**Background**

Server racks in dry equipment rooms often feed many small devices from one 16 A circuit. Their owners need a basic 1U rack power distribution unit (PDU) with outlets on both sides, overload protection and surge protection. It has no metering and no switch. Surge protection wears out, and today the rack must be shut down to renew it.

The maker produces electrical rack accessories and has its own moulding and press shop. It plans 20,000 units a year.

**Goals**

- At least fifteen C13 outlets and one C19, shared between both sides.
- Either side can face the aisle.
- Overload protection is reset by hand from the service side.
- Surge protection is renewed from the service side with the outlets live, with no more than a common screwdriver and no loose pieces. A signal shows when it is spent.
- Later outlet mixes need no new housing tool.

**Constraints**

- Supply: single phase, 100 to 240 V, 16 A, through a detachable cord with a C19 connector.
- Couplers to IEC 60320. C14 pins are 4 x 2 mm, 14 mm apart, earth 4 mm off their line. C20 blades are 6 x 2 mm, 13 mm apart, earth 8 mm off.
- Rack to IEC 60297: screws 465.1 mm apart, holes 15.875 mm above each other, 450 mm between posts, 44.45 mm pitch. Neighbouring panels are 43.65 mm high.
- At most 120 mm in front of the posts, plugs aside.
- At most 1.5 kg, so that one hand can hold it during fixing.
- A C14 plug comes out at 10 to 50 N, a C20 plug at 15 to 60 N. Plain faces take a 100 N thumb.
- 0 to 40 °C, still air, IP20, V-0 plastics.
- Live contacts lie 5 mm or more behind touched faces, also with the surge protection out, and live parts 3 mm or more from any earthed metal of the enclosure.
- Earth makes first at the supply inlet and at any part changed live.
- At most 16 hand-run wires a unit.

# The design

**What the numbers ask for**

The unit carries 16 A continuously in still air. The mechanical loads are a 60 N pull on a large plug, 50 N on a small one, and a 100 N thumb. None is large, but each must reach the posts through thin plastic. Height is the tightest limit, and wiring labour comes next.

**Two rows, back to back**

A C13 recess is 30.2 x 22.2 mm at its mouth. I turn its long side across the unit, which allows a pitch of 29.8 mm. Laid lengthwise, with 1.3 mm walls, it would need 32.8 mm, and the 298 mm left beside the service parts would hold nine instead of ten.

The front has the inlet, breaker, surge protection and ten C13. The rear has seven C13, one C19 and a blank. The C19 lies lengthwise, because crosswise it would be 37.2 mm over its walls and the housing opens only 37 mm.

**A housing without cut-outs**

A folded steel box with punched windows is the usual choice. In 1 mm sheet its wrap weighs about 266 x 436 x 1 mm x 7.85 g/cm³ = 0.91 kg before punching, and every outlet mix needs new windows. I choose an extruded H section in aluminium 6063-T6, 436 mm long with a 1.8 mm web and 1.4 mm side walls. At about 388 mm² it weighs 0.46 kg. Punched out, the steel box would still weigh about 0.77 kg and bring the unit to about 1.5 kg, with nothing in hand.

Each side of the H has two rails. Every sliding module has 2 mm tongues that run in 2.4 mm grooves, and the lips overlap each tongue by 1.5 mm. A pull goes to the lips and a push to the ribs below. A new mix is a new order of modules, with bus bars to match.

**Hanging it on the posts**

One pair of ears would let only one side face out. Each 1.52 mm steel end bracket therefore has an ear at both faces. The price is that the second pair, 482 mm wide, can't pass straight between posts 450 mm apart. The unit hangs in front of the posts on its inner ears, and inner plugs pass between the posts. A driver reaches the screws through the outer ears' slots.

If one ear takes the whole 60 N, it is weakest beside its slots, 7 mm from the screw line, where 22.2 mm of its width is left: 60 x 7 / (22.2 x 1.52² / 6) = 49 MPa. DC01 yields at 140 MPa or more, so the ear holds.

**Gripping a pin out of reach**

Each pin enters a folded phosphor-bronze contact with two leaves. Its throat is about 1.4 mm, so a 2 mm pin spreads each leaf by about 0.3 mm. I estimate 13 N a leaf in a C13 and 20 N in the C19. At a friction of 0.27, six leaves hold 6 x 13 x 0.27 = 21 N and 6 x 20 x 0.27 = 32 N.

Ribs in the pockets stop the leaf tips 5.2 mm behind the face, even when a plug drags them outwards. The contacts stand on a back cover that snaps under two hooks. Outlets and covers are PC V0, because plastic that holds live contacts must pass the 125 °C ball pressure test.

**Fifty-one tails, fourteen wires**

Wiring 17 C13 outlets one by one would take about 51 links. Three tinned copper bars a row replace them. Each bar is 5.5 x 0.91 mm, so 16 A gives 3.2 A/mm² in the plain length. Straps lanced from the bar hold the contact tails for soldering. Beside a strap the bar keeps 3.4 mm², and the strap itself helps over that short length. Fourteen links of 2.5 mm² join the rest, and those to the rear pass through a notch in the web.

**Inlet and breaker**

The inlet is nylon moulded over three tinned brass blades, and it snaps into a frame in the rails. The earth blade is 3 mm longer than the others. Nylon stands the heat of soldering the blades' tails better than PC.

The breaker is bought: 16 A, thermal, push to reset, with a 4 mm stroke. It protects the whole unit, so a single 10 A outlet can be loaded up to the 16 A trip. The C13 outlets must pass a heating test at that load, or each row's C13 outlets need their own 10 A breaker on the front, with the C19 fed ahead of it. The two breakers take the places of the name plate and one C13, and their two extra links reach the limit of 16.

**Surge protection that comes out live**

A fixed board would mean shutting the rack down. I put the board in a plug-in module, wired in parallel, so the outlets stay live without it. Its lamp goes out when a varistor's thermal link has opened.

The varistor discs stand upright, and from board to roof they need a box 17.5 mm proud. Sunk flush, the dock's contact tails would end 57.5 mm behind the face, but the web is at 43.35 mm.

An off-centre guide enters the dock first and keys the module. The earth blade follows, 3 mm ahead of line and neutral. Two M3 screws leave their threads after 4 mm, and clips keep them in the flange.

**Making the pieces**

- Body: extruded, sawn, milled for the notch and earth stud, then black anodised with a bare earth pad.
- Brackets: progressive die, bent at about one thickness and powder coated, with bare screw seats.
- Plastic parts: injection moulded with 0.5° draft or more on deep walls. Windows over the outlet hooks avoid slides; the inlet's catches need two. Plates, frame, strips and surge box are PC-ABS V0.
- Contacts, blades and bars: stamped and tinned. Contact folds have twice the strip thickness as inside radius.
- Surge board: etched FR4 with its parts soldered on. Insulating films and labels: die-cut from PC V0.
- Bought: breaker, its ring nut, varistors, lamp with its resistor and diode, screws, clips, inserts, washers, earth stud, nut and lug, and edge guard.

**Order of assembly**

1. Stand the contacts in their covers and snap on the outlets. Weld the dock to its cap and melt in its inserts.
2. Line up each row, push on its bars and solder.
3. Snap the inlet into its frame and clamp the breaker to its plate.
4. Fit stud, insulating films and edge guard to the body.
5. Wire the modules and slide them in from the left, links passing into the notch.
6. Fasten the earth lug, then slide in blank, name plate and end strips.
7. Screw on the brackets. Toothed washers bite bare metal for the earth bond. Test earth and insulation.
8. Solder the surge board, weld its box, fit the captive screws and plug it in. Stick on the labels.

**Check against the brief**

- Outlets: met, seventeen C13 and one C19, ten in front and eight behind.
- Either side out: met, with the unit in front of the posts. With the rear out, the reset button and surge module face into the rack.
- Rack screws: met. The 16 x 8 mm slots take screws 465.1 mm apart.
- Height: met. The body is 43.6 mm and the labels bring it to 43.65 mm, the height of the ears and of a standard panel. Two of these units stacked keep 0.8 mm between them. With side walls as thick as the web the body would be 44.4 mm, and with its labels it would fill the full pitch and touch the next unit.
- Depth: met, 106.3 mm to the lamp's tip.
- Mass: met, 1.18 kg.
- Wires: met, 14.
- Later mixes: met by the rails.
- Overload protection: met for the whole unit, missed for a single C13 outlet. The breaker lets it carry 16 A on a 10 A rating, until the heating test or the two 10 A breakers settle it.
- Hand reset: met with the front to the aisle.
- Live surge change: met with the front to the aisle.
- Signal: to be tested. Through a 68 kΩ resistor and a diode in series the lamp gets about 1.5 mA at 230 V, but only 0.64 mA at 100 V, less than half.
- Earth first: met, 3 mm at inlet and module.
- Supply: met on ratings, with a 16 A, 250 V breaker and 300 V varistors.
- Couplers: pins placed as given; the standard's gauges are to be tested.
- IP20: met by the geometry. No opening admits a finger to live parts.
- V-0 plastics: met by all moulded pieces, the insulating films, the labels and the breaker's ring nut. The nut sold with the breaker is plain PA6, so I buy one of PA6 V0 instead. Still open for the lamp's lens and spacer, the breaker's case and button, and the edge guard: I specify them all as V-0, but don't have their makers' ratings yet. The wires are ordered of a type that passes the flame test for single wires, IEC 60332-1-2.
- Contacts behind touched faces: met, 5.2 mm in outlets and empty dock.
- Live parts to the earthed enclosure: met. The dock's tails end 3.35 mm from the web, and 3.15 mm with the dock pressed 0.2 mm inwards in its grooves. Tails 1.2 mm longer would end at 2.15 mm and rely on the 0.5 mm PC film between. The outlets share this contact, and there its tail still reaches 0.15 mm past the strap that holds it.
- Plug forces: to be tested. Friction from 0.17 to 0.45 gives about 13 to 35 N and 20 to 54 N.
- Thumb: met by calculation, but with little in hand: about 45 MPa in the breaker plate if one of its two ribs takes it all, against about 55 MPa at yield for PC-ABS V0.
- 16 A at 40 °C: to be tested. I expect about 5 W of loss, shed through the body.

One trade-off remains: the C13 outlets are soldered to common bars, so a faulty one means replacing or unsoldering its row.

To the buyer: the C13 outlets' load, the V-0 ratings of lamp, breaker and edge guard and the tests still open hold up the release. The model below doesn't have the two 10 A breakers. With the rear to the aisle, may the breaker and surge module be reached from inside the rack?

design.py (build123d, millimetres) builds the pieces and their assembly, and ends with product, the parts list, where each made piece names the folder of its shop programs. Its other words: bodies: what moves as one, the first standing still; joins: how the copies of a body hold; joints: a tree, each at 0 in the pose drawn; after: joints that move first; holds_by: the pair that keeps a setting, or hand, or load; stops: copies that meet at the end of a range; cables: drawn only; order: each copy with the way it comes from, and how far; show: about six seconds of the product at work; stands: false if it is held, hung or bolted down; mounted: what a wall, door or bench holds; comes_out: pulls right out; yearly: how many are made in a year; spec: the ratings, loads, sizes and flows of such a product; tools: tool points with their payload. Part 1 of 2:

FILE: design.py
"""1U double-sided rack PDU, 16 A: C20 inlet, breaker, plug-in surge module, 17 C13 and one C19."""
from types import SimpleNamespace as Sizes

from build123d import *


# Body
LENGTH, HEIGHT, DEPTH = 482, 43.6, 88.5  # with its labels no higher than a 1U panel
BODY_L, WALL, SIDE_WALL, MOUTH, LIP = 436, 1.8, 1.4, 37, 1.8
GROOVE, RIB = 2.4, 1.4  # rail under each lip
LINES, LINE_W, LINE_DEEP = (0, 2.1, 39.8), 0.7, 0.2  # fine side grooves, from the middle
PORT_Y, PORT_Z = 18.3, 22
PORT_D, PORT_WALL, PORT_OPEN = 2.8, 1.2, 70  # screw ports
NOTCH_W, NOTCH_X = 22, -209  # wire notch in the web
STUD_D, STUD_L, STUD_X = 4, 8, -186  # earth stud
LUG_T, LUG_L, LUG_BARREL = 1, 14, 5.6  # DIN 46234 4-6
WASHER_T = 0.5
MIDDLE = DEPTH / 2

# End brackets: 19-inch rack, 1U (IEC 60297), screws 465.1 apart
SHEET, BEND_R, EAR_W, EAR_R, SCREW_HOLE = 1.52, 1.5, 43.65, 2, 4
SLOT_L, SLOT_W, SLOT_X, SLOT_PITCH = 16, 8, 231.3, 15.875
EAR_L = (LENGTH - BODY_L) / 2

# Modules: each has its origin in the middle of its face
FACE_W, FACE_T, PLAY = 36.6, 2, 0.1
TONGUE_W, TONGUE_T, THIN, DRAFT = 40, 2, 1.6, 0.5
PLATE_RIB, SNAP_PLAY, WELD = (1.2, 36, 7), 0.2, 0.3  # ribs, room behind barbs, height of weld ridges
BACK = -FACE_T - TONGUE_T
STRIP_L, NAME_L, FRAME_L, BREAKER_L, SURGE_L = 2.5, 14, 38, 21, 60
SKIRT_W, SKIRT_H = 31, 41

# Outlets: recess and core are length, width, corner radius and corner cut; pins are line, earth, neutral
C13 = Sizes(  # IEC 60320 sheet F, for pins 4 x 2
    pitch=29.8, face=(28, 35.6), recess=(22.2, 30.2, 5.5, 5.6), core=(15.8, 23, 3.5, 5.2), depth=18,
    pins=[(-2, -7), (2, 0), (-2, 7)], slot=(5.2, 2.5),
    corings=[(-5.2, 0, 2.2, 4.6), (3.6, -6, 2.6, 4.2), (3.6, 6, 2.6, 4.2)],
    rim_corings=[(-11.6, 15.6, 2.6), (11, 14.8, 4)], cover_l=18,
    leaf=Sizes(t=0.61, r=1.25, w=4.6, throat=1.35, base=6.5, h=14, tail=9.8))  # in the dock, the tail keeps 3 from the web
C19 = Sizes(  # IEC 60320 sheet J, for blades 6 x 2; on the rear
    pitch=40, face=(38, 35.6), recess=(34.6, 27, 5.5, 0), core=(28, 20, 3, 0), depth=21,
    pins=[(6.5, -4), (0, 4), (-6.5, -4)], slot=(7, 2.5),
    corings=[(-9.8, 4, 4.4, 5.4), (8.7, 4, 6.6, 5.4)], rim_corings=[(x, 15.6, 2.6) for x in (-16.6, 16.6)], cover_l=28,
    leaf=Sizes(t=0.76, r=1.55, w=6.6, throat=1.35, base=9, h=17, tail=13))
FRONT_COUNT = 10
REAR_COUNT = 7
NOSE = 5.2  # from a face that is touched to the contacts: reinforced insulation, 4 through air and 5 along the wall
ROOF, CUP_WALL = 2.5, 1.3  # walls before the pockets and round the recess
COVER_H, COVER_PLAY, COVER_NOTCH, COVER_SIDE = 6, 0.05, 2, 2.3  # back covers
HOOK_W, HOOK_T, HOOK_GAP, BARB, WINDOW = 9, 1.2, 2.2, 0.6, (8.4, 1.4)
LEAF_ROOT, ROOT_R, FLARE_H, FLARE_GAP, EYE = 1.4, 1, 1.7, 2.7, 2.2  # contacts
SET_OFF, POCKET_PLAY = 0.6, 0.3  # a contact stands beside its pin's centre, to leave room for its bend
BAR_W, BAR_T, BAR_EYES, BAR_END = 5.5, 0.91, (8.5, 13.5), 3  # bus bars
STRAP_L, STRAP_W, STRAP_H = 10, 1.8, 1.8  # lanced out of the bar; a tail is threaded under it and then soldered

# Inlet: IEC 60320 C20, recess 29 x 21, blades 6 x 2
INLET_FACE, INLET_RECESS, INLET_DEPTH = (28, 36), (21.4, 29.4), 21
INLET_PINS, BLADE_W, BLADE_T, BLADE_L, EARTH_LEAD = [(4, -6.5), (-4, 0), (4, 6.5)], 6, 2, 15, 3
INLET_WALL, INLET_FLOOR, BLADE_TAIL, BLADE_EYE = 1.4, 3, 16, -11.8  # the eye is soldered well clear of the floor
CATCH_W, CATCH, FRAME_PLAY = 8, 0.7, 0.15
POINT, TIP_LAND, TIP_ANGLE = 1, 0.8, 20
NECK_X, NECK_R = 3.5, 1.2  # notches that key a blade in the floor

# Breaker
COLLAR_D, COLLAR_H, COLLAR_FLAT, BUTTON_D, BUTTON_H, NUT_D, NUT_H = 11, 5.2, 4.9, 8, 8.5, 18.5, 2.4
CASE, TAB_Y, TAB_L, TRIP = (13.5, 28, 24), 8, 9, 4

# Surge module
BOX, BOX_H, BOX_DRAFT, LAMP, SCREW_X, SCREW_HEAD = (42, 33), 17.5, 2.5, (10.5, 5.8), 25.4, 5.5
FLANGE_L = SURGE_L - 0.6
BOX_WALL, BASE_WALL, BASE_FLOOR, BASE_Z, WELL_Z = 1.7, 1.4, 1.5, -10.2, -10.4
BASE, WELL = (42.2, 33.2), (43, 34)
BOARD, BOARD_R, BOARD_T, BOARD_Z = (38.4, 29.6), 1.5, 1.6, -5.6
LED_L, LED_PITCH, SPACER_L = 5.3, 2.54, 16.5  # the lamp's leads end 5 under the cover's face
VARISTORS = [((8.5, -2.2), 180), ((-1, 7.9), 0)]  # place and turn
DISC, LINK, LINK_Y, STAND_OFF = (16.6, 5.4), (9, 3.4, 8), 4.5, 2  # a disc and the thermal link sleeved against it
DISC_PITCH, LINK_PITCH, LEAD_D, LEAD_HOLE = 7.5, 5.2, 0.8, 1.1
RESISTOR, DIODE, AXIAL_PITCH, AXIAL_H = (-6.8, -6), (-2.8, -6), 10, 2.5  # in series with the lamp
BOARD_RIBS = [(x, y, 0) for x in (-13, 13) for y in (-14, 14)]
BOARD_RIBS += [(x, y, 90) for x in (-18.5, 18.5) for y in (-3.8, 3.8)]
DOCK_PINS = [(-14.5, y) for y in (-7.5, 0, 7.5)]
PRONG_W, PRONG_L, PRONG_COLLAR = 4, 16, (6, 2.8)
LEG, LEG_PITCH, LEG_HOLE = (1.6, 2.6), 4.4, 2.75  # two legs set each blade square in the board
GUIDE, GUIDE_X, GUIDE_Z, GUIDE_PLAY = (22, 7), 5, -28, 0.2  # enters the dock ahead of the blades, and keys the module
TOWER, CAP_RIM, FUNNEL = (10.8, 24), 1.2, 0.4
SCREW_L, THREAD_L, WAIST_D, M3_PITCH = 12, 5, 2.5, 0.5  # captive screws
RETAINER_D, RETAINER_T = 1.9, 0.5  # E-clip DIN 6799
INSERT_L = 4  # shorter than the screw's thread, so that the clip stays clear of it and the head clamps the flange
RETAINER_Z, INSERT_Z, BASE_RIM = THREAD_L - SCREW_L, INSERT_L - SCREW_L, -FACE_T - WELD
DOCK_SEAT = WELL_Z - NOSE - POCKET_PLAY - WELD - C13.leaf.h
SOCKET_Z, INSERT_END = GUIDE_Z - 0.5, -SCREW_L - 1.5
TOWER_X = DOCK_PINS[0][0] + SET_OFF - (ROOT_R + C13.leaf.r + C13.leaf.t) / 2

# Films
RATING, NOTICE, LABEL_T, LABEL_AT, FILM_R = (90, 40), (30, 12), 0.05, (-216.5, 3), 0.5
LINER, LINER_T, LINER_X = (390, 32), 0.5, 19

# Places along the body
NAME_X = -BODY_L / 2 + STRIP_L + NAME_L / 2
INLET_X = NAME_X + (NAME_L + FRAME_L) / 2
BREAKER_X = INLET_X + (FRAME_L + BREAKER_L) / 2
SURGE_X = BREAKER_X + (BREAKER_L + SURGE_L) / 2
LAST_X = BODY_L / 2 - STRIP_L - C13.pitch / 2
FRONT_X = [LAST_X - C13.pitch * i for i in reversed(range(FRONT_COUNT))]
REAR_X = FRONT_X[-REAR_COUNT:]
C19_X = REAR_X[0] - (C13.pitch + C19.pitch) / 2
BLANK_L = BODY_L - 2 * STRIP_L - REAR_COUNT * C13.pitch - C19.pitch
BLANK_X = C19_X - (C19.pitch + BLANK_L) / 2

UP = (Align.CENTER, Align.CENTER, Align.MIN)
DOWN = (Align.CENTER, Align.CENTER, Align.MAX)


def level(z):
    return Plane.XY.offset(z)


def grown(size, by):
    return size[0] + 2 * by, size[1] + 2 * by


def extrude_drafted(amount, angle=DRAFT, radius=0, mode=Mode.ADD):
    """Extrudes the last sketch up or down, its sides leaning in by the draft angle and its far edge rounded."""
    for prism in extrude(amount=amount, mode=Mode.PRIVATE).solids():
        start, *sides, _ = prism.faces().sort_by(Axis.Z, reverse=amount < 0)
        prism = prism.draft(sides, Plane(start.center(), z_dir=(0, 0, amount)), angle)
        end = prism.faces().sort_by(Axis.Z, reverse=amount < 0)[-1]
        add(prism.fillet(radius, end.edges()) if radius else prism, mode=mode)


def weld_ridge(size, radius, start, way):
    """Energy director, drawn standing: the weld melts it, and closes the seam by its height."""
    with BuildPart() as ridge:
        with BuildSketch(level(start)):
            RectangleRounded(*grown(size, -0.35), radius - 0.35)
            RectangleRounded(*grown(size, -1.05), radius - 1.05, mode=Mode.SUBTRACT)
        extrude_drafted(way * WELD, 35)
    return ridge.part


def coupler(size, grow=0):
    """Outline of an appliance coupler: round corners, or cut ones on the earth side."""
    w, h, radius, cut = size
    with BuildSketch() as outline:
        Rectangle(w, h)
        if cut:
            chamfer(outline.vertices().group_by(Axis.X)[-1], cut)
            fillet(outline.vertices().group_by(Axis.X)[-1] + outline.vertices().group_by(Axis.X)[-2], 1)
        fillet(outline.vertices().group_by(Axis.X)[0] if cut else outline.vertices(), radius)
        if grow:
            offset(amount=grow)
    return outline.sketch


def bent_strip(points, t, r):
    """Section of sheet along a centre line, with inside radius r."""
    with BuildSketch() as section:
        with BuildLine():
            FilletPolyline(*points, radius=r + t / 2)
        trace(line_width=t)
    return section.sketch


def body_section():
    y, z = HEIGHT / 2, DEPTH / 2
    with BuildSketch() as section:
        with BuildLine():
            Polyline((0, 0), (y, 0), (y, z), (MOUTH / 2, z), (MOUTH / 2, z - LIP), (y - SIDE_WALL, z - LIP),
                     (y - SIDE_WALL, z - LIP - GROOVE), (MOUTH / 2, z - LIP - GROOVE), (MOUTH / 2, z - LIP - GROOVE - RIB),
                     (y - SIDE_WALL, z - LIP - GROOVE - RIB), (y - SIDE_WALL, WALL / 2), (0, WALL / 2), close=True)
        make_face()
        fillet(section.vertices().filter_by(lambda v: v.X > 0 and v.Y > 0), 0.4)
        with Locations((PORT_Y, PORT_Z)):
            Circle(PORT_D / 2 + PORT_WALL)
            Circle(PORT_D / 2, mode=Mode.SUBTRACT)
            Polygon((0, 0), *[Vector(-PORT_D - PORT_WALL, 0).rotate(Axis.Z, a * PORT_OPEN / 2) for a in (-1, 1)],
                    align=None, mode=Mode.SUBTRACT)
        with Locations(*[(y, line) for line in LINES]):
            Rectangle(2 * LINE_DEEP, LINE_W, mode=Mode.SUBTRACT)
        mirror(about=Plane.XZ)
        mirror(about=Plane.YZ)
    return section.sketch


def notch(grow=0):
    with BuildSketch() as outline:
        with Locations((-BODY_L / 2, 0)):
            SlotCenterToCenter(BODY_L + 2 * NOTCH_X, NOTCH_W + 2 * grow)
            Rectangle(BODY_L, HEIGHT, align=(Align.MIN, Align.CENTER), mode=Mode.INTERSECT)
    return outline.sketch


def make_body():
    with BuildPart() as body:
        with BuildSketch(Plane.YZ):
            add(body_section())
        extrude(amount=BODY_L / 2, both=True)
        with BuildSketch():
            add(notch())
            with Locations((STUD_X, 0)):
                Circle(STUD_D / 2)
        extrude(amount=WALL, both=True, mode=Mode.SUBTRACT)
    return body.part


def make_end_bracket():
    x, z = SHEET / 2, (DEPTH - SHEET) / 2
    with BuildPart() as bracket:
        with BuildSketch(Plane.XZ):
            add(bent_strip([(EAR_L, z), (x, z), (x, -z), (EAR_L, -z)], SHEET, BEND_R))
        extrude(amount=EAR_W / 2, both=True)
        fillet(bracket.edges().filter_by(Axis.Z).group_by(Axis.X)[-1], EAR_R)
        with BuildSketch():
            with Locations((SLOT_X - BODY_L / 2, 0)), GridLocations(0, SLOT_PITCH, 1, 3):
                SlotOverall(SLOT_L, SLOT_W)
        extrude(amount=DEPTH, both=True, mode=Mode.SUBTRACT)
        with BuildSketch(Plane.YZ):
            with GridLocations(2 * PORT_Y, 2 * PORT_Z, 2, 2):
                Circle(SCREW_HOLE / 2)
        extrude(amount=SHEET, mode=Mode.SUBTRACT)
    return bracket.part


def make_end_strip():
    with BuildPart() as strip:
        Box(STRIP_L - PLAY, FACE_W, FACE_T, align=DOWN)
        with Locations((0, 0, -FACE_T)):
            Box(STRIP_L - PLAY, TONGUE_W, TONGUE_T, align=DOWN)
        with Locations(((STRIP_L - PLAY - THIN) / 2, 0)):  # skirt between live parts and bracket
            Box(THIN, SKIRT_W, SKIRT_H, align=DOWN)
        fillet(strip.edges().filter_by(Axis.X).group_by(Axis.Z)[0], 2)
    return strip.part


def plate(length, ribs=2):
    """A plain module: a face flush with the lips, a tongue for each rail, and ribs that bear a thumb."""
    tongue = (TONGUE_W - FACE_W) / 2 + FACE_T
    with BuildPart() as module:
        Box(length - PLAY, FACE_W, FACE_T, align=DOWN)
        chamfer(module.edges().group_by(Axis.Z)[-1], 0.3)
        with Locations((0, 0, -FACE_T)), GridLocations(0, TONGUE_W - tongue, 1, 2):
            Box(length - PLAY, tongue, TONGUE_T, align=DOWN)
        with BuildSketch(level(-FACE_T)):
            with GridLocations((length - 3.5) / (ribs - 1), 0, ribs, 1):
                Rectangle(*PLATE_RIB[:2])
        extrude_drafted(-PLATE_RIB[2])
    return module.part


def make_name_plate():
    return plate(NAME_L)


def make_rear_blank():
    return plate(BLANK_L, 7)


def make_breaker_plate():
    with BuildPart() as panel:
        add(plate(BREAKER_L))
        with BuildSketch():
            add(collar(0.15))
        extrude(amount=-FACE_T, mode=Mode.SUBTRACT)
    return panel.part


def make_inlet_frame():
    side = (FRAME_L - PLAY - INLET_FACE[0]) / 2 - 0.4
    with BuildPart() as frame:
        with GridLocations(FRAME_L - PLAY - side, 0, 2, 1):
            Box(side, FACE_W, FACE_T, align=DOWN)
        chamfer(frame.edges().group_by(Axis.Z)[-1], 0.3)
        with BuildSketch(level(-FACE_T)):
            Rectangle(FRAME_L - PLAY, TONGUE_W)
            RectangleRounded(*grown(INLET_RECESS, INLET_WALL + FRAME_PLAY), 3.5, mode=Mode.SUBTRACT)
        extrude(amount=-TONGUE_T)
        with BuildSketch(level(BACK)):  # ribs carry the plug's pull past the window
            with GridLocations(0, FACE_W - 2, 1, 2):
                Rectangle(FRAME_L - 2, 1.8)
        extrude_drafted(-4, 1)
    return frame.part


def blade_outline(length):
    """Inlet blade, from the floor of the recess: pointed tip, a neck in the floor, an eye for two wires."""
    with BuildSketch() as outline:
        with Locations((0, (length - BLADE_TAIL) / 2)):
            Rectangle(BLADE_W, length + BLADE_TAIL)
        chamfer(outline.vertices().group_by(Axis.Y)[-1], POINT)
        fillet(outline.vertices().group_by(Axis.Y)[0], 1)
        with Locations((0, -INLET_FLOOR / 2)), GridLocations(2 * NECK_X, 0, 2, 1):
            Circle(NECK_R, mode=Mode.SUBTRACT)
        with Locations((0, BLADE_EYE)):
            SlotCenterToCenter(EYE, EYE, rotation=90, mode=Mode.SUBTRACT)
    return outline.sketch


def lead_in(plane):
    """What the two bevels take off a blade whose tip is at the plane's origin and points up it."""
    run = Vector(0, -BLADE_T).rotate(Axis.Z, TIP_ANGLE)
    with BuildPart() as wedges:
        with BuildSketch(plane):
            Polygon((TIP_LAND / 2, 0), (TIP_LAND / 2 + run.X, run.Y), (BLADE_T, 0), align=None)
            mirror(about=Plane.YZ)
        extrude(amount=BLADE_W, both=True)
    return wedges.part


def make_inlet_blade(lead=0):
    with BuildPart() as blade:
        with BuildSketch(Plane.YZ):
            add(blade_outline(BLADE_L + lead))
        extrude(amount=BLADE_T / 2, both=True)
        add(lead_in(Plane.XZ.shift_origin((0, 0, BLADE_L + lead))), mode=Mode.SUBTRACT)
    return blade.part


def make_inlet_earth_blade():
    return make_inlet_blade(EARTH_LEAD)


def inlet_blades():
    return [Pos(*pin, -INLET_DEPTH) * make_inlet_blade(lead) for pin, lead in zip(INLET_PINS, (0, EARTH_LEAD, 0))]


def make_inlet():
    x, z, blades = INLET_RECESS[0] / 2 + INLET_WALL, BACK - SNAP_PLAY, inlet_blades()
    with BuildPart() as inlet:
        with BuildSketch():
            RectangleRounded(*INLET_FACE, 0.8)
        extrude(amount=-FACE_T)
        chamfer(inlet.edges().group_by(Axis.Z)[-1], 0.3)
        with BuildSketch(level(-FACE_T)):
            RectangleRounded(*grown(INLET_RECESS, INLET_WALL), 3.6)
        extrude_drafted(FACE_T - INLET_DEPTH - INLET_FLOOR, radius=1.5)
        with BuildSketch(Plane.XZ):  # catches behind the frame
            Polygon((x - 1, z), (x - 1, z - 5), (x + CATCH, z - 0.8), (x + CATCH, z), align=None)
            mirror(about=Plane.YZ)
        extrude(amount=CATCH_W / 2, both=True)
        with BuildSketch():
            RectangleRounded(*INLET_RECESS, 2.2)
        extrude_drafted(-INLET_DEPTH, radius=0.5, mode=Mode.SUBTRACT)
        add(blades, mode=Mode.SUBTRACT)
    return inlet.part


def seat(kind):
    """Level of an outlet's back, where its contacts stand on the cover."""
    return -kind.depth - THIN


def hook_y(kind):
    return kind.core[1] / 2 + HOOK_GAP


def stands(pins):
    """Where the contacts stand that take these pins."""
    return [(x + SET_OFF, y) for x, y in pins]


def pocket(leaf):
    """Room for one contact, with its leaves spread."""
    spine = ROOT_R + leaf.r + leaf.t
    with BuildSketch() as outline:
        with Locations((-spine / 2, 0)):
            Rectangle(leaf.w + spine + 2 * POCKET_PLAY, FLARE_GAP + 2 * leaf.t + 1.4)
        fillet(outline.vertices().group_by(Axis.X)[0], 2.4)
        fillet(outline.vertices().group_by(Axis.X)[-1], 0.4)
    return outline.sketch


def tip_stops(pins):
    """Ribs under the pockets' roofs, which keep the leaves' tips back from the face when a plug drags at them."""
    with BuildSketch() as ribs:
        with Locations(*stands(pins)), GridLocations(0, FLARE_GAP + 1.6, 1, 2):
            Rectangle(1.2, 1.6)
    return ribs.sketch


def outlet(kind):
    y, catch = hook_y(kind), seat(kind) - COVER_H - SNAP_PLAY
    with BuildPart() as body:
        with BuildSketch(level(-FACE_T)):
            RectangleRounded(*kind.face, 0.8)
        extrude_drafted(FACE_T, 1)
        chamfer(body.edges().group_by(Axis.Z)[-1], 0.2)
        with BuildSketch(level(-FACE_T)):  # flange with its tongues, cored behind the face
            Rectangle(kind.pitch - PLAY, TONGUE_W)
            for cx, cy, d in kind.rim_corings:
                with Locations((cx, cy), (cx, -cy)):
                    Circle(d / 2, mode=Mode.SUBTRACT)
        extrude(amount=-TONGUE_T)
        with BuildSketch(level(BACK)):
            add(coupler(kind.recess, CUP_WALL))
        extrude_drafted(seat(kind) - BACK, radius=1)
        with BuildSketch():
            add(coupler(kind.recess))
        extrude_drafted(-kind.depth, radius=0.4, mode=Mode.SUBTRACT)
        with BuildSketch(level(-kind.depth)):
            add(coupler(kind.core))
        extrude_drafted(kind.depth, radius=0.4)
        with BuildSketch(level(seat(kind))):  # contact pockets and corings
            with Locations(*stands(kind.pins)):
                add(pocket(kind.leaf))
            for cx, cy, w, h in kind.corings:
                with Locations((cx, cy)):
                    RectangleRounded(w, h, 1)
        extrude_drafted(-seat(kind) - ROOF, radius=0.2, mode=Mode.SUBTRACT)
        with BuildSketch(level(-ROOF)):
            add(tip_stops(kind.pins))
        extrude(amount=ROOF - NOSE)
        with BuildSketch():
            with Locations(*kind.pins):
                Rectangle(*kind.slot)
        extrude(amount=-ROOF, mode=Mode.SUBTRACT)
        with Locations((0, 0, seat(kind))), GridLocations(kind.cover_l + 1.5, 0, 2, 1):  # cover guides
            Box(1.2, 12, 1.5, align=DOWN)
        with BuildSketch(level(seat(kind))):  # cover hooks
            with GridLocations(0, 2 * y + HOOK_T, 1, 2):
                Rectangle(HOOK_W, HOOK_T)
        extrude_drafted(catch - 2 - seat(kind))
        with BuildSketch(Plane.YZ):
            Polygon((y - BARB, catch), (y - BARB, catch - 0.5), (y + 0.2, catch - 2), (y + 0.2, catch), align=None)
            mirror(about=Plane.YZ)
        extrude(amount=HOOK_W / 2 - 0.7, both=True)
        with Locations((0, 0, -kind.depth)), GridLocations(0, 2 * y - WINDOW[1], 1, 2):  # windows over the barbs
            Box(*WINDOW, THIN, align=DOWN, mode=Mode.SUBTRACT)
    return body.part


def make_c13_outlet():
    return outlet(C13)


def make_c19_outlet():
    return outlet(C19)


def tail_y(leaf):
    return leaf.r + leaf.t / 2

def tail_slots(pins, leaf):
    with BuildSketch() as slots:
        with Locations(*[(x, y + tail_y(leaf)) for x, y in stands(pins)]):
            Rectangle(leaf.w + 0.3, 1)
    return slots.sketch


def back_cover(kind):
    size = kind.cover_l, 2 * (hook_y(kind) - COVER_PLAY)
    with BuildPart() as cover:
        with BuildSketch(level(-COVER_H)):
            RectangleRounded(*size, 2)
        extrude_drafted(COVER_H)
        with BuildSketch(level(-COVER_H)):
            RectangleRounded(*grown(size, -1.4), 0.8)
        extrude_drafted(COVER_H - THIN, 1, 0.5, mode=Mode.SUBTRACT)
        with Locations((0, 0, -COVER_H)):  # the end walls keep clear of the bars while these are soldered
            Box(2 * size[0], size[1] - 2 * COVER_SIDE, COVER_NOTCH, align=UP, mode=Mode.SUBTRACT)
        with BuildSketch():
            add(tail_slots(kind.pins, kind.leaf))
        extrude(amount=-THIN, mode=Mode.SUBTRACT)
    return cover.part


def make_c13_cover():
    return back_cover(C13)


def make_c19_cover():
    return back_cover(C19)


def leaf_line(leaf):
    """Centre line of a spring leaf: up from the base, in to the throat, out to the tip."""
    return [(tail_y(leaf), leaf.base), (tail_y(leaf), leaf.base + LEAF_ROOT),
            ((leaf.throat + leaf.t) / 2, leaf.h - FLARE_H), ((FLARE_GAP + leaf.t) / 2, leaf.h)]

def contact(leaf):
    """A U with two leaves and a tail with an eye. It is drawn free: a 2 mm pin spreads its throat, at about 13 N a leaf (C19: 20 N)."""
    x, y, fold = leaf.w / 2, tail_y(leaf), -leaf.w / 2 - ROOT_R
    with BuildPart() as spring:
        with BuildSketch():
            with BuildLine():
                Line((x, y), (fold, y))
                ThreePointArc((fold, y), (fold - y, 0), (fold, -y))
                Line((fold, -y), (x, -y))
            trace(line_width=leaf.t)
        extrude(amount=leaf.base)
        with BuildSketch(Plane.XZ.offset(y), Plane.XZ.offset(-y)):  # a radius at each leaf's root
            with Locations((fold, leaf.base + ROOT_R)):
                Rectangle(ROOT_R, ROOT_R, align=(Align.MIN, Align.MAX))
                Circle(ROOT_R, mode=Mode.SUBTRACT)
        extrude(amount=leaf.t / 2, both=True)
        with BuildSketch(Plane.YZ):
            add(bent_strip(leaf_line(leaf), leaf.t, leaf.r))
            mirror(about=Plane.YZ)
        extrude(amount=x, both=True)
        with BuildSketch(Plane.XZ.offset(-y)):
            Rectangle(leaf.w, leaf.tail, align=(Align.CENTER, Align.MAX))
            with Locations((0, x - leaf.tail)):
                Circle(EYE / 2, mode=Mode.SUBTRACT)
        extrude(amount=leaf.t / 2, both=True)
    return spring.part


def make_contact():
    return contact(C13.leaf)


def make_c19_contact():
    return contact(C19.leaf)


def bar_ends(count):
    return -BAR_EYES[-1] - BAR_END, (count - 1) * C13.pitch + STRAP_L / 2 + BAR_END


def bus_bar(count):  # origin at the first outlet's tail
    start, end = bar_ends(count)
    with BuildPart() as bar:
        with BuildSketch(Plane.XZ):
            with Locations(((start + end) / 2, 0)):
                Rectangle(end - start, BAR_W)
            with Locations(*[(-x, 0) for x in BAR_EYES]):
                Circle(EYE / 2, mode=Mode.SUBTRACT)
        extrude(amount=-BAR_T)
        for y, mode in ((0, Mode.ADD), (BAR_T, Mode.SUBTRACT)):  # the straps' tops, then their undersides
            with BuildSketch():
                with Locations(*[(i * C13.pitch, y) for i in range(count)]):
                    Trapezoid(STRAP_L, STRAP_H, 45, rotation=180, align=(Align.CENTER, Align.MIN))
            extrude(amount=STRAP_W / 2, both=True, mode=mode)
    return bar.part


def make_front_bus_bar():
    return bus_bar(FRONT_COUNT)


def make_rear_bus_bar():
    return bus_bar(REAR_COUNT)


def guide(grow=0):
    with BuildSketch() as outline:
        with Locations((GUIDE_X, 0)):
            RectangleRounded(*grown(GUIDE, grow), 2.4 + grow)
    return outline.sketch


def make_surge_dock():
    floor = WELL_Z - THIN
    with BuildPart() as dock:
        with Locations((0, 0, -FACE_T)):
            Box(SURGE_L - PLAY, TONGUE_W, TONGUE_T, align=DOWN)
        with BuildSketch(level(BACK)):
            RectangleRounded(*grown(WELL, CUP_WALL), 3.5)
        extrude_drafted(floor - BACK, 1, 1.5)
        with BuildSketch(level(BACK)):
            with GridLocations(2 * SCREW_X, 0, 2, 1):
                Circle(4)
        extrude_drafted(INSERT_END - THIN - BACK)
        with BuildSketch(level(floor)):
            add(guide(GUIDE_PLAY + CUP_WALL))
        extrude_drafted(SOCKET_Z - THIN - floor, radius=1.5)
        with BuildSketch(level(floor)):
            with Locations((TOWER_X, 0)):
                RectangleRounded(*TOWER, 2)
        extrude_drafted(DOCK_SEAT + WELD - floor)
        add(Pos(TOWER_X, 0) * weld_ridge(TOWER, 2, DOCK_SEAT + WELD, -1))
        with BuildSketch(level(-FACE_T)):
            RectangleRounded(*WELL, 2.2)
        extrude_drafted(WELL_Z + FACE_T, 1, 0.5, mode=Mode.SUBTRACT)
        with BuildSketch(level(DOCK_SEAT)):
            with Locations(*stands(DOCK_PINS)):
                add(pocket(C13.leaf))
        extrude_drafted(WELL_Z - ROOF - DOCK_SEAT, mode=Mode.SUBTRACT)
        with BuildSketch(level(WELL_Z - ROOF)):
            add(tip_stops(DOCK_PINS))
        extrude(amount=ROOF - NOSE)
        for wider, depth, angle in ((0, ROOF, DRAFT), (FUNNEL, 1.2, 22)):  # slots for the blades, and their funnels
            with BuildSketch(level(WELL_Z)):
                with Locations(*DOCK_PINS):
                    Rectangle(*grown(C13.slot, wider))
            extrude_drafted(-depth, angle, mode=Mode.SUBTRACT)
        for wider, depth, angle in ((0, WELL_Z - SOCKET_Z, DRAFT), (0.8, 1.2, 40)):  # blind socket for the guide, and its mouth
            with BuildSketch(level(WELL_Z)):
                add(guide(GUIDE_PLAY + wider))
            extrude_drafted(-depth, angle, mode=Mode.SUBTRACT)
        for radius, bottom in ((2.6, INSERT_Z), (2.06, INSERT_END)):  # the retainer's way up and down, seat of the insert
            with BuildSketch(level(-FACE_T)):
                with GridLocations(2 * SCREW_X, 0, 2, 1):
                    Circle(radius)
            extrude_drafted(bottom + FACE_T, mode=Mode.SUBTRACT)
    return dock.part


def make_dock_cap():
    with BuildPart() as cap:
        with BuildSketch(level(-THIN)):
            with Locations((TOWER_X, 0)):
                RectangleRounded(*grown(TOWER, CAP_RIM), 2 + CAP_RIM)
        extrude(amount=THIN + CAP_RIM)
        with BuildSketch():
            with Locations((TOWER_X, 0)):
                RectangleRounded(*TOWER, 2)
        extrude(amount=CAP_RIM, mode=Mode.SUBTRACT)
        with BuildSketch():
            add(tail_slots(DOCK_PINS, C13.leaf))
        extrude(amount=-THIN, mode=Mode.SUBTRACT)
    return cap.part


def board_ribs():
    with BuildSketch() as ribs:
        with Locations(*[Location((x, y), angle) for x, y, angle in BOARD_RIBS]):
            Rectangle(1.3, 2.4)
    return ribs.sketch


def make_surge_cover():
    roof = BOX_H - BOX_WALL
    with BuildPart() as cover:
        with BuildSketch():
            RectangleRounded(*BOX, 2.4)
        extrude_drafted(BOX_H, BOX_DRAFT, 1.2)
        with BuildSketch():
            RectangleRounded(FLANGE_L, FACE_W, 1.5)
        extrude(amount=-FACE_T)
        with BuildSketch(level(-FACE_T)):
            RectangleRounded(*grown(BOX, -BOX_WALL), 1.4)
        extrude_drafted(roof + FACE_T, BOX_DRAFT, 0.4, mode=Mode.SUBTRACT)
        with BuildSketch(level(roof)):  # ribs hold the board down and centre the base
            add(board_ribs())
        extrude_drafted(BOARD_Z + BOARD_T + 0.3 + WELD - roof)
        with Locations((*LAMP, BOX_H)):
            Hole(1.6, BOX_WALL)
        with GridLocations(2 * SCREW_X, 0, 2, 1):
            CounterSinkHole(1.7, SCREW_HEAD / 2, FACE_T, 90)
    return cover.part


def make_surge_base():
    floor = BASE_Z + BASE_FLOOR
    with BuildPart() as base:
        with BuildSketch(level(BASE_RIM)):
            RectangleRounded(*BASE, 2.2)
        extrude_drafted(BASE_Z - BASE_RIM, 1)
        chamfer(base.edges().group_by(Axis.Z)[0], 0.8)
        with BuildSketch(level(BASE_RIM)):
            RectangleRounded(*grown(BASE, -BASE_WALL), 1)
        extrude_drafted(floor - BASE_RIM, 1, 0.5, mode=Mode.SUBTRACT)
        with BuildSketch(level(BASE_Z)):
            add(guide())
        extrude_drafted(GUIDE_Z - BASE_Z)
        chamfer(base.edges().group_by(Axis.Z)[0], 1.2)
        with BuildSketch(level(floor)):
            add(guide(-BASE_WALL))
        extrude_drafted(GUIDE_Z + BASE_FLOOR - floor, radius=0.5, mode=Mode.SUBTRACT)
        add(weld_ridge(BASE, 2.2, BASE_RIM, 1))
        with BuildSketch(level(floor)):  # ledges under the board
            add(board_ribs())
        extrude_drafted(BOARD_Z - floor)
        with Locations(*[(x, y, floor) for x, y in DOCK_PINS]):
            Box(PRONG_W + 0.3, BLADE_T + 0.3, BASE_FLOOR, align=DOWN, mode=Mode.SUBTRACT)
    return base.part


def varistor_leads():
    return [(side * pitch / 2, y) for pitch, y in ((DISC_PITCH, 0), (LINK_PITCH, LINK_Y)) for side in (-1, 1)]


def make_surge_board():
    with BuildPart() as board:
        with BuildSketch():
            RectangleRounded(*BOARD, BOARD_R)
            with Locations(*DOCK_PINS), GridLocations(LEG_PITCH, 0, 2, 1):
                Circle(LEG_HOLE / 2, mode=Mode.SUBTRACT)
            with Locations(LAMP), GridLocations(LED_PITCH, 0, 2, 1):
                Circle(0.45, mode=Mode.SUBTRACT)
            with Locations(RESISTOR, DIODE), GridLocations(0, AXIAL_PITCH, 1, 2):
                Circle(0.45, mode=Mode.SUBTRACT)
            with Locations(*[Location(*spot) for spot in VARISTORS]), Locations(*varistor_leads()):
                Circle(LEAD_HOLE / 2, mode=Mode.SUBTRACT)
        extrude(amount=BOARD_T)
    return board.part


def prong_outline(length):
    """Surge blade, from the board's underside: two legs to solder, a collar, a pointed blade."""
    with BuildSketch() as outline:
        Rectangle(PRONG_W, length, align=(Align.CENTER, Align.MAX))
        chamfer(outline.vertices().group_by(Axis.Y)[0], POINT)
        Rectangle(*PRONG_COLLAR, align=(Align.CENTER, Align.MAX))
        with GridLocations(LEG_PITCH, 0, 2, 1):
            Rectangle(*LEG, align=(Align.CENTER, Align.MIN))
    return outline.sketch


def make_surge_blade(lead=0):
    with BuildPart() as blade:
        with BuildSketch(Plane.XZ):
            add(prong_outline(PRONG_L + lead))
        extrude(amount=BLADE_T / 2, both=True)
        add(lead_in(Plane.YZ.reverse().shift_origin((0, 0, -PRONG_L - lead))), mode=Mode.SUBTRACT)
    return blade.part


def make_surge_earth_blade():
    return make_surge_blade(EARTH_LEAD)


def film(size, t):
    with BuildPart() as sheet:
        with BuildSketch():
            RectangleRounded(*size, FILM_R)
        extrude(amount=t)
    return sheet.part


def make_liner():
    return film(LINER, LINER_T)


def make_rating_label():
    return film(RATING, LABEL_T)


def make_notice_label():
    return film(NOTICE, LABEL_T)


# Bought parts

def collar(grow=0):
    """The breaker's M11 x 1 collar, with its flat."""
    with BuildSketch() as outline:
        Circle(COLLAR_D / 2 + grow)
        with Locations((0, -COLLAR_FLAT - grow)):
            Rectangle(COLLAR_D, 2, align=(Align.CENTER, Align.MAX), mode=Mode.SUBTRACT)
    return outline.sketch


def make_breaker():
    """Sold complete: on overload its bimetal opens the line and a spring throws the button out."""
    with BuildPart() as breaker:
        with BuildSketch(level(-FACE_T)):
            add(collar())
        extrude(amount=FACE_T + COLLAR_H)
        chamfer(breaker.edges().group_by(Axis.Z)[-1], 0.4)
        with Locations((0, 0, -FACE_T)):
            Box(*CASE, align=DOWN)
        with Locations((0, 0, -FACE_T - CASE[2])), GridLocations(0, 2 * TAB_Y, 1, 2):  # 6.35 x 0.8 tabs
            Box(0.8, 6.35, TAB_L, align=DOWN)
        with Locations((0, 0, COLLAR_H)):
            Hole(BUTTON_D / 2 + 0.1, COLLAR_H - BACK)
        with Locations((0, 0, BACK)):  # room for the button's shoulder
            Cylinder(BUTTON_D / 2 + 1.1, TRIP + 1.5, align=DOWN, mode=Mode.SUBTRACT)
    return breaker.part


def make_reset_button():
    with BuildPart() as button:
        with Locations((0, 0, BUTTON_H)):
            Cylinder(BUTTON_D / 2, BUTTON_H - BACK + TRIP, align=DOWN)
        fillet(button.edges().sort_by(Axis.Z)[-1], 1)
        with Locations((0, 0, BACK - TRIP)):
            Cylinder(BUTTON_D / 2 + 1, 1.5, align=DOWN)
    return button.part


def make_ring_nut():
    with BuildPart() as nut:
        with BuildSketch():
            Circle(NUT_D / 2)
            with PolarLocations(NUT_D / 2, 48):
                Rectangle(0.6, 0.6, rotation=45, mode=Mode.SUBTRACT)
        extrude(amount=NUT_H - 0.4)
        Cylinder(NUT_D / 2 - 1.3, NUT_H, align=UP)
        Hole(COLLAR_D / 2)
    return nut.part


def make_lamp():
    """3 mm LED on its spacer; origin on the board's top."""
    with BuildPart() as lamp:
        Cylinder(1.5, SPACER_L + LED_L, align=UP)
        fillet(lamp.edges().sort_by(Axis.Z)[-1], 1.4)
        Cylinder(2, SPACER_L + 1, align=UP)
        with GridLocations(LED_PITCH, 0, 2, 1):
            Box(0.5, 0.5, BOARD_T + 1.5, align=DOWN)
    return lamp.part


def make_varistor():
    """Sold complete: a 14 mm disc with a thermal link held against its face by a shrunk sleeve; origin on the board's top."""
    centre = STAND_OFF + DISC[0] / 2
    with BuildPart() as varistor:
        with Locations((0, 0, centre)):
            Cylinder(DISC[0] / 2, DISC[1], rotation=(90, 0, 0))
        fillet(varistor.edges().filter_by(GeomType.CIRCLE), 1.5)
        with Locations((0, (DISC[1] + LINK[1]) / 2, centre)):
            Box(*LINK)
        with Locations(*[(x, y, centre) for x, y in varistor_leads()]):
            Cylinder(LEAD_D / 2, centre + BOARD_T + 1.5, align=DOWN)
    return varistor.part


def axial(length, d):
    """A part lying on two bent leads; origin on the board's top."""
    with BuildPart() as part:
        with Locations((0, 0, AXIAL_H)):
            Cylinder(d / 2, length, rotation=(90, 0, 0))
            Box(0.5, AXIAL_PITCH, 0.5)
        with Locations((0, 0, AXIAL_H + 0.25)), GridLocations(0, AXIAL_PITCH, 1, 2):
            Box(0.5, 0.5, AXIAL_H + 0.25 + BOARD_T + 1.5, align=DOWN)
    return part.part


def make_resistor():
    return axial(6.5, 2.5)


def make_diode():
    return axial(4.5, 3.8)


def cross_recess(size, depth):
    with BuildPart() as recess:
        with BuildSketch():
            Rectangle(size, size / 4)
            Rectangle(size / 4, size)
        extrude(amount=-depth)
        Cone(size / 6, size / 1.9, depth, align=DOWN, mode=Mode.INTERSECT)
    return recess.part


def make_surge_screw():
    """Captive screw: threaded at its tip only, with a groove in its waist for the retainer."""
    with BuildPart() as screw:
        Cone(WAIST_D / 2, SCREW_HEAD / 2, (SCREW_HEAD - WAIST_D) / 2, align=DOWN)
        Cylinder(WAIST_D / 2, SCREW_L, align=DOWN)
        with Locations((0, 0, RETAINER_Z)):
            Cylinder(1.5, THREAD_L, align=DOWN)
            add(ring(3, RETAINER_D, RETAINER_T + 0.05), mode=Mode.SUBTRACT)
        chamfer(screw.edges().sort_by(Axis.Z)[0], 0.3)
        add(cross_recess(3, 1.6), mode=Mode.SUBTRACT)
    return screw.part


def make_screw_retainer():
    with BuildPart() as clip:
        add(ring(4.5, RETAINER_D, RETAINER_T))
        Box(3, 1.6, RETAINER_T, align=(Align.MIN, Align.CENTER, Align.MIN), mode=Mode.SUBTRACT)
    return clip.part


def make_end_screw():
    with BuildPart() as screw:
        Cylinder(3.3, 2.9, align=UP)
        fillet(screw.edges().sort_by(Axis.Z)[-1], 1.4)
        Cylinder(1.75, 13.2, align=DOWN)
        with Locations((0, 0, -13.2)):
            Cone(0.35, 1.75, 2.8, align=DOWN)
        with Locations((0, 0, 2.9)):
            add(cross_recess(3.8, 1.9), mode=Mode.SUBTRACT)
    return screw.part


def ring(outside, bore, height, align=UP):
    with BuildPart() as part:
        Cylinder(outside / 2, height, align=align)
        Hole(bore / 2)
    return part.part


def make_earth_stud():
    with BuildPart() as stud:
        Cylinder(STUD_D / 2, STUD_L, align=UP)
        chamfer(stud.edges().sort_by(Axis.Z)[-1], 0.45)
    return stud.part


def make_earth_lug():
    with BuildPart() as lug:
        Cylinder(4, LUG_T, align=UP)
        with Locations((LUG_L / 2, 0)):
            Box(LUG_L, 4, LUG_T, align=UP)
        with BuildSketch(Plane.YZ.offset(LUG_L)):
            with Locations((0, LUG_BARREL / 2 + 0.2)):
                Circle(LUG_BARREL / 2)
        extrude(amount=-6)
        Hole(2.15)
    return lug.part


def make_earth_nut():
    with BuildPart() as nut:
        with BuildSketch():
            RegularPolygon(3.5, 6, major_radius=False)
            Circle(STUD_D / 2, mode=Mode.SUBTRACT)
        extrude(amount=3.2)
    return nut.part


def make_edge_guard():
    with BuildPart() as guard:
        with BuildSketch():
            add(notch(2.5))
            add(notch(-1), mode=Mode.SUBTRACT)
        extrude(amount=WALL / 2 + 1, both=True)
        with BuildSketch():
            add(notch(3))
            add(notch(), mode=Mode.SUBTRACT)
        extrude(amount=WALL / 2, both=True, mode=Mode.SUBTRACT)
    return guard.part


# Places

def front(x):
    return Location((x, 0, DEPTH))


def rear(x):
    return Location((x, 0, 0), (180, 0, 0))


def bar_places(first):
    return [first * Pos(x, y + C13.leaf.r + C13.leaf.t, seat(C13) - COVER_H - BAR_W / 2) for x, y in stands(C13.pins)]


def side(x, size):
    return Location((x + size[0] / 2, -HEIGHT / 2, LABEL_AT[1] + size[1] / 2), (90, 0, 0))


OUTLETS = [front(x) for x in FRONT_X] + [rear(x) for x in REAR_X]
ENDS = [Location((0, 0, MIDDLE), (0, 0, turn)) * Pos(BODY_L / 2, 0) for turn in (180, 0)]
PORTS = [end * Location((SHEET, y, z), (0, 90, 0)) for end in ENDS for y in (-PORT_Y, PORT_Y) for z in (-PORT_Z, PORT_Z)]
WEB = [Location((0, 0, MIDDLE), (turn, 0, 0)) * Pos(0, 0, WALL / 2) for turn in (0, 180)]
INLET, BREAKER, SURGE, STUD = front(INLET_X), front(BREAKER_X), front(SURGE_X), WEB[1] * Pos(STUD_X, 0)
SCREWS = [SURGE * Pos(x, 0) for x in (-SCREW_X, SCREW_X)]

if __name__ == "__main__":
    bracket, end_screw, strip, liner = make_end_bracket(), make_end_screw(), make_end_strip(), make_liner()
    c13, c13_cover, spring, c19_spring = make_c13_outlet(), make_c13_cover(), make_contact(), make_c19_contact()
    front_bar, rear_bar, blade, prong = make_front_bus_bar(), make_rear_bus_bar(), make_inlet_blade(), make_surge_blade()
    surge_screw, retainer, insert = make_surge_screw(), make_screw_retainer(), ring(4, 3, INSERT_L, DOWN)
    varistor, earth_washer, end_washer = make_varistor(), ring(8, 4.3, WASHER_T), ring(7, 3.7, WASHER_T)
    assembly = Compound(children=[
        Location((0, 0, MIDDLE)) * make_body(),  # Body-1
        *[end * bracket for end in ENDS],  # End bracket
        *[port * end_washer for port in PORTS],  # End washer
        *[port * Pos(0, 0, WASHER_T) * end_screw for port in PORTS],  # End screw
        *[end * Rot(turn, 0, 0) * Pos(-STRIP_L / 2, 0, MIDDLE) * strip for end in ENDS for turn in (0, 180)],  # End strip
        *[web * Pos(LINER_X, 0) * liner for web in WEB],  # Liner
        Location((0, 0, MIDDLE)) * make_edge_guard(),  # Edge guard-1
        STUD * Pos(0, 0, -WALL) * make_earth_stud(),  # Earth stud-1
        *[STUD * Pos(0, 0, z) * earth_washer for z in (0, WASHER_T + LUG_T)],  # Earth washer
        STUD * Pos(0, 0, WASHER_T) * make_earth_lug(),  # Earth lug-1
        STUD * Pos(0, 0, 2 * WASHER_T + LUG_T) * make_earth_nut(),  # Earth nut-1
        front(NAME_X) * make_name_plate(),  # Name plate-1
        INLET * make_inlet_frame(),  # Inlet frame-1
        INLET * make_inlet(),  # Inlet-1

        *[INLET * Pos(*pin, -INLET_DEPTH) * blade for pin in INLET_PINS[::2]],  # Inlet blade
        INLET * Pos(*INLET_PINS[1], -INLET_DEPTH) * make_inlet_earth_blade(),  # Inlet earth blade-1
        BREAKER * make_breaker_plate(),  # Breaker plate-1
        BREAKER * make_breaker(),  # Breaker-1
        BREAKER * make_reset_button(),  # Reset button-1
        BREAKER * make_ring_nut(),  # Ring nut-1
        SURGE * make_surge_dock(),  # Surge dock-1
        SURGE * Pos(0, 0, DOCK_SEAT) * make_dock_cap(),  # Dock cap-1
        *[place * Pos(0, 0, INSERT_Z) * insert for place in SCREWS],  # Insert
        SURGE * make_surge_cover(),  # Surge cover-1
        SURGE * make_surge_base(),  # Surge base-1
        SURGE * Pos(0, 0, BOARD_Z) * make_surge_board(),  # Surge board-1
        *[SURGE * Pos(*pin, BOARD_Z) * prong for pin in DOCK_PINS[::2]],  # Surge blade
        SURGE * Pos(*DOCK_PINS[1], BOARD_Z) * make_surge_earth_blade(),  # Surge earth blade-1
        SURGE * Pos(*LAMP, BOARD_Z + BOARD_T) * make_lamp(),  # LED-1
        SURGE * Pos(*RESISTOR, BOARD_Z + BOARD_T) * make_resistor(),  # Resistor-1
        SURGE * Pos(*DIODE, BOARD_Z + BOARD_T) * make_diode(),  # Diode-1
        *[SURGE * Location((*spot, BOARD_Z + BOARD_T), turn) * varistor for spot, turn in VARISTORS],  # Varistor
        *[place * surge_screw for place in SCREWS],  # Surge screw
        *[place * Location((0, 0, RETAINER_Z), turn) * retainer for place, turn in zip(SCREWS, (0, 180))],  # Screw retainer
        *[place * c13 for place in OUTLETS],  # C13 outlet
        *[place * Pos(0, 0, seat(C13)) * c13_cover for place in OUTLETS],  # C13 cover
        *[place * Pos(*pin, seat(C13)) * spring for place in OUTLETS for pin in stands(C13.pins)],  # Contact
        *[SURGE * Pos(*pin, DOCK_SEAT) * spring for pin in stands(DOCK_PINS)],  # Contact
        *[place * front_bar for place in bar_places(front(FRONT_X[0]))],  # Front bus bar
        *[place * rear_bar for place in bar_places(rear(REAR_X[0]))],  # Rear bus bar

        rear(C19_X) * make_c19_outlet(),  # C19 outlet-1
        rear(C19_X) * Pos(0, 0, seat(C19)) * make_c19_cover(),  # C19 cover-1
        *[rear(C19_X) * Pos(*pin, seat(C19)) * c19_spring for pin in stands(C19.pins)],  # C19 contact
        rear(BLANK_X) * make_rear_blank(),  # Rear blank-1
        side(LABEL_AT[0], RATING) * make_rating_label(),  # Rating label-1
        side(LABEL_AT[0] + RATING[0] + 0.5, NOTICE) * make_notice_label(),  # Notice label-1
    ])


def copies(name, count, first=1):
    return [f"{name}-{i}" for i in range(first, first + count)]


def made(name, material, finish, **more):
    return {name: {"folder": name.lower().replace(" ", "_"), "material": material, "finish": finish, **more}}


def put(names, way=None, travel=40):
    names = [names] if isinstance(names, str) else names
    return {"put": names, "from": way, "travel": travel} if way else {"put": names}


def wire(colour, *points):
    """An insulated copper link of 2.5 mm2, of a type that passes IEC 60332-1-2: hooked in an eye or a breaker tab, soldered and sleeved, or crimped in the earth lug."""
    path = [Vector(p) for p in points]
    ways = [(b - a).normalized() for a, b in zip(path[:1] + path[:-1], path[1:] + path[-1:])]
    return {"d": 3.4, "finish": f"{colour} plastic", "through": [["frame", list(p), list(w)] for p, w in zip(path, ways)]}


def along(y, z, start, end):
    return [(start + (end - start) * share, y, z) for share in (0, 0.1, 0.9, 1)]


def through_notch(y):
    return [(NOTCH_X + 11, y, OVER + 3), (NOTCH_X + 3, y, MIDDLE), (NOTCH_X + 11, y, UNDER - 3)]


def at(place, *point):
    return (place * Pos(*point)).position


def tail_eye(place, leaf):
    """A wire's way out of a contact's tail."""
    return [at(place, 0, tail_y(leaf) + out, leaf.w / 2 - leaf.tail - out / 4) for out in (0, 3)]


def bar_eyes(first, x):
    """A wire's way into each of a row's three bars."""
    return [[at(place, -x, BAR_T / 2 + out, -out) for out in (3.2, 0)] for place in bar_places(first)]


def outlet_steps(i, face):
    return {"group": f"outlet {i}", "steps": [
        put(f"C13 cover-{i}"), put(copies("Contact", 3, 3 * i - 2), face), put(f"C13 outlet-{i}", face)]}


def row_steps(name, first, count, face, back):
    numbers = range(first, first + count)
    return [outlet_steps(i, face) for i in numbers] + [{"group": f"{name} row", "steps": [
        put(f"@outlet {first}"), *[put(f"@outlet {i}", RIGHT) for i in numbers[1:]], put(copies(f"{name} bus bar", 3), back)]}]


LEFT, RIGHT, ABOVE, BELOW, NEAR = [-1, 0, 0], [1, 0, 0], [0, 0, 1], [0, 0, -1], [0, -1, 0]
OUTLET_COUNT = FRONT_COUNT + REAR_COUNT
DOCK_CONTACTS = copies("Contact", 3, 3 * OUTLET_COUNT + 1)
PRONGS = ["Surge blade-1", "Surge earth blade-1", "Surge blade-2"]
ON_BOARD = ["LED-1", "Resistor-1", "Diode-1", *copies("Varistor", 2)]
BLADES = ["Inlet blade-1", "Inlet earth blade-1", "Inlet blade-2"]
LIVE = [*[f"{row} bus bar-{i}" for row in ("Front", "Rear") for i in (1, 3)], "C19 contact-1", "C19 contact-3",
        *[f"Contact-{3 * i + pole}" for i in range(OUTLET_COUNT + 1) for pole in (1, 3)]]
PULL = 40  # the surge module's way out
LIFT = -FACE_T - RETAINER_T - RETAINER_Z  # a screw's way until its retainer meets the flange, 0.5 past the end of its thread
UNDONE = LIFT / M3_PITCH * 360
SCREW_JOINTS = "left screw", "right screw"
THERMAL_BREAKER = "push-to-reset thermal circuit breaker 16 A 250 V, V-0 case, M11 x 1 collar, two 6.35 tabs"

# Terminals, as line, earth, neutral
COLOURS = "brown", "green", "blue"
INLET_L, INLET_E, INLET_N = [at(INLET, *pin, BLADE_EYE - INLET_DEPTH) for pin in INLET_PINS]
TAB_OUT, TAB_IN = [at(BREAKER, 0, y, 2 - FACE_T - CASE[2] - TAB_L) for y in (-TAB_Y, TAB_Y)]
DOCK_EYES = [tail_eye(SURGE * Pos(*pin, DOCK_SEAT), C13.leaf) for pin in stands(DOCK_PINS)]
C19_EYES = [tail_eye(rear(C19_X) * Pos(*pin, seat(C19)), C19.leaf) for pin in stands(C19.pins)]
FRONT_FEED, FRONT_SPUR = [bar_eyes(front(FRONT_X[0]), x) for x in BAR_EYES]
REAR_FEED, REAR_SPUR = [bar_eyes(rear(REAR_X[0]), x) for x in BAR_EYES]
LUG = [at(STUD, LUG_L + out, 0, WASHER_T + LUG_BARREL / 2) for out in (0, 4)]
OVER, UNDER, OUT = MIDDLE + 3.4, MIDDLE - 3.4, Vector(3.5, 0, 0)  # levels along the web; a lead's way out of its eye

WIRES = [
    wire("brown", INLET_L, INLET_L + OUT, (BREAKER_X - 14, 2, TAB_IN.Z + 1), TAB_IN - OUT, TAB_IN),
    wire("green", INLET_E, INLET_E - OUT, *through_notch(0), (STUD_X, -13, UNDER - 3), (STUD_X + 22, -11, UNDER - 3), *LUG[::-1]),
    # feeds of the front row
    wire("brown", TAB_OUT, TAB_OUT + OUT, *along(-12, OVER, SURGE_X - 25, SURGE_X + 20), (SURGE_X + 30, -3, OVER + 3), *FRONT_FEED[0]),
    wire("green", INLET_E, INLET_E + OUT, (INLET_X + 4, 2, OVER + 2), *along(13, OVER, BREAKER_X - 10, SURGE_X + 10),
         (SURGE_X + 33, 7, OVER + 2), *FRONT_FEED[1]),
    wire("blue", INLET_N, INLET_N + OUT, (INLET_X + 14, 15, OVER + 5), *along(17, OVER, BREAKER_X, SURGE_X + 25), *FRONT_FEED[2]),
    # feeds of the rear row
    wire("brown", TAB_OUT, TAB_OUT - OUT, (INLET_X, -7, OVER + 1), *through_notch(-5), (STUD_X, 0, UNDER - 12),
         *along(4, UNDER, BREAKER_X, C19_X + 16), *REAR_FEED[0]),
    wire("green", *LUG, *along(-4, UNDER, BREAKER_X, C19_X + 20), *REAR_FEED[1]),
    wire("blue", INLET_N, INLET_N - OUT, (STUD_X - 4, 7, OVER + 5), *through_notch(5), (STUD_X, 8, UNDER - 6), (BREAKER_X, 0, UNDER - 6),
         *along(-14, UNDER, SURGE_X, C19_X + 16), *REAR_FEED[2]),
    # spurs to the surge dock and the C19
    *[wire(colour, *tail, (SURGE_X + 18, bar[0].Y, OVER + 5), *bar) for colour, tail, bar in zip(COLOURS, DOCK_EYES, FRONT_SPUR)],
    *[wire(colour, *tail, (tail[1] + bar[0]) / 2 + Vector(0, 0, rise), *bar)
      for colour, tail, bar, rise in zip(COLOURS, C19_EYES, REAR_SPUR, (2, 2, 6))],
]

product = {
    "name": "1U rack power distribution unit, 16 A, 18 outlets, with surge module",
    "yearly": 20000,
    "pieces": {
        **made("Body", "aluminium 6063-T6", "#2b2928 anodised aluminium"),
        **made("End bracket", "steel DC01", "#262628 paint"),
        **{k: v for name in ("End strip", "Name plate", "Inlet frame", "Breaker plate", "Rear blank", "Surge cover", "Surge base")
           for k, v in made(name, "PC-ABS V0", "#29282b plastic").items()},
        # What holds a contact bears the 125 C ball pressure of IEC 60320
        **{k: v for name in ("C13 outlet", "C13 cover", "C19 outlet", "C19 cover", "Surge dock", "Dock cap")
           for k, v in made(name, "PC V0", "#29282b plastic").items()},
        **made("Inlet", "PA6 V0", "#29282b plastic"),
        **made("Inlet blade", "brass C260", "tin"),
        **made("Inlet earth blade", "brass C260", "tin"),
        **made("Surge blade", "brass C260", "tin"),
        **made("Surge earth blade", "brass C260", "tin"),
        **made("Contact", "phosphor bronze", "tin", flexible=True),
        **made("C19 contact", "phosphor bronze", "tin", flexible=True),
        **made("Front bus bar", "copper", "tin"),
        **made("Rear bus bar", "copper", "tin"),
        **made("Surge board", "FR4", "green"),
        **made("Liner", "PC V0", "black plastic"),
        **made("Rating label", "PC V0", "white plastic"),
        **made("Notice label", "PC V0", "white plastic"),
        "Breaker": {"bought": THERMAL_BREAKER, "finish": "black plastic", "material": "bakelite", "grams": 18,
                    "threads": [{"male": True, "d": COLLAR_D, "pitch": 1, "from": [0, 0, -FACE_T], "to": [0, 0, COLLAR_H]}]},
        "Reset button": {"bought": THERMAL_BREAKER, "finish": "black plastic", "material": "PA6 V0", "grams": 1},
        "Ring nut": {"bought": "knurled ring nut M11 x 1, V-0 grade", "finish": "black plastic", "material": "PA6 V0", "grams": 0.5,
                     "threads": [{"male": False, "d": COLLAR_D, "pitch": 1, "from": [0, 0, 0], "to": [0, 0, NUT_H]}]},
        "LED": {"bought": "green LED 3 mm 2 V 2 mA, clear V-0 lens, on a 16.5 mm spacer", "finish": "white plastic", "material": "PC V0", "grams": 0.4},
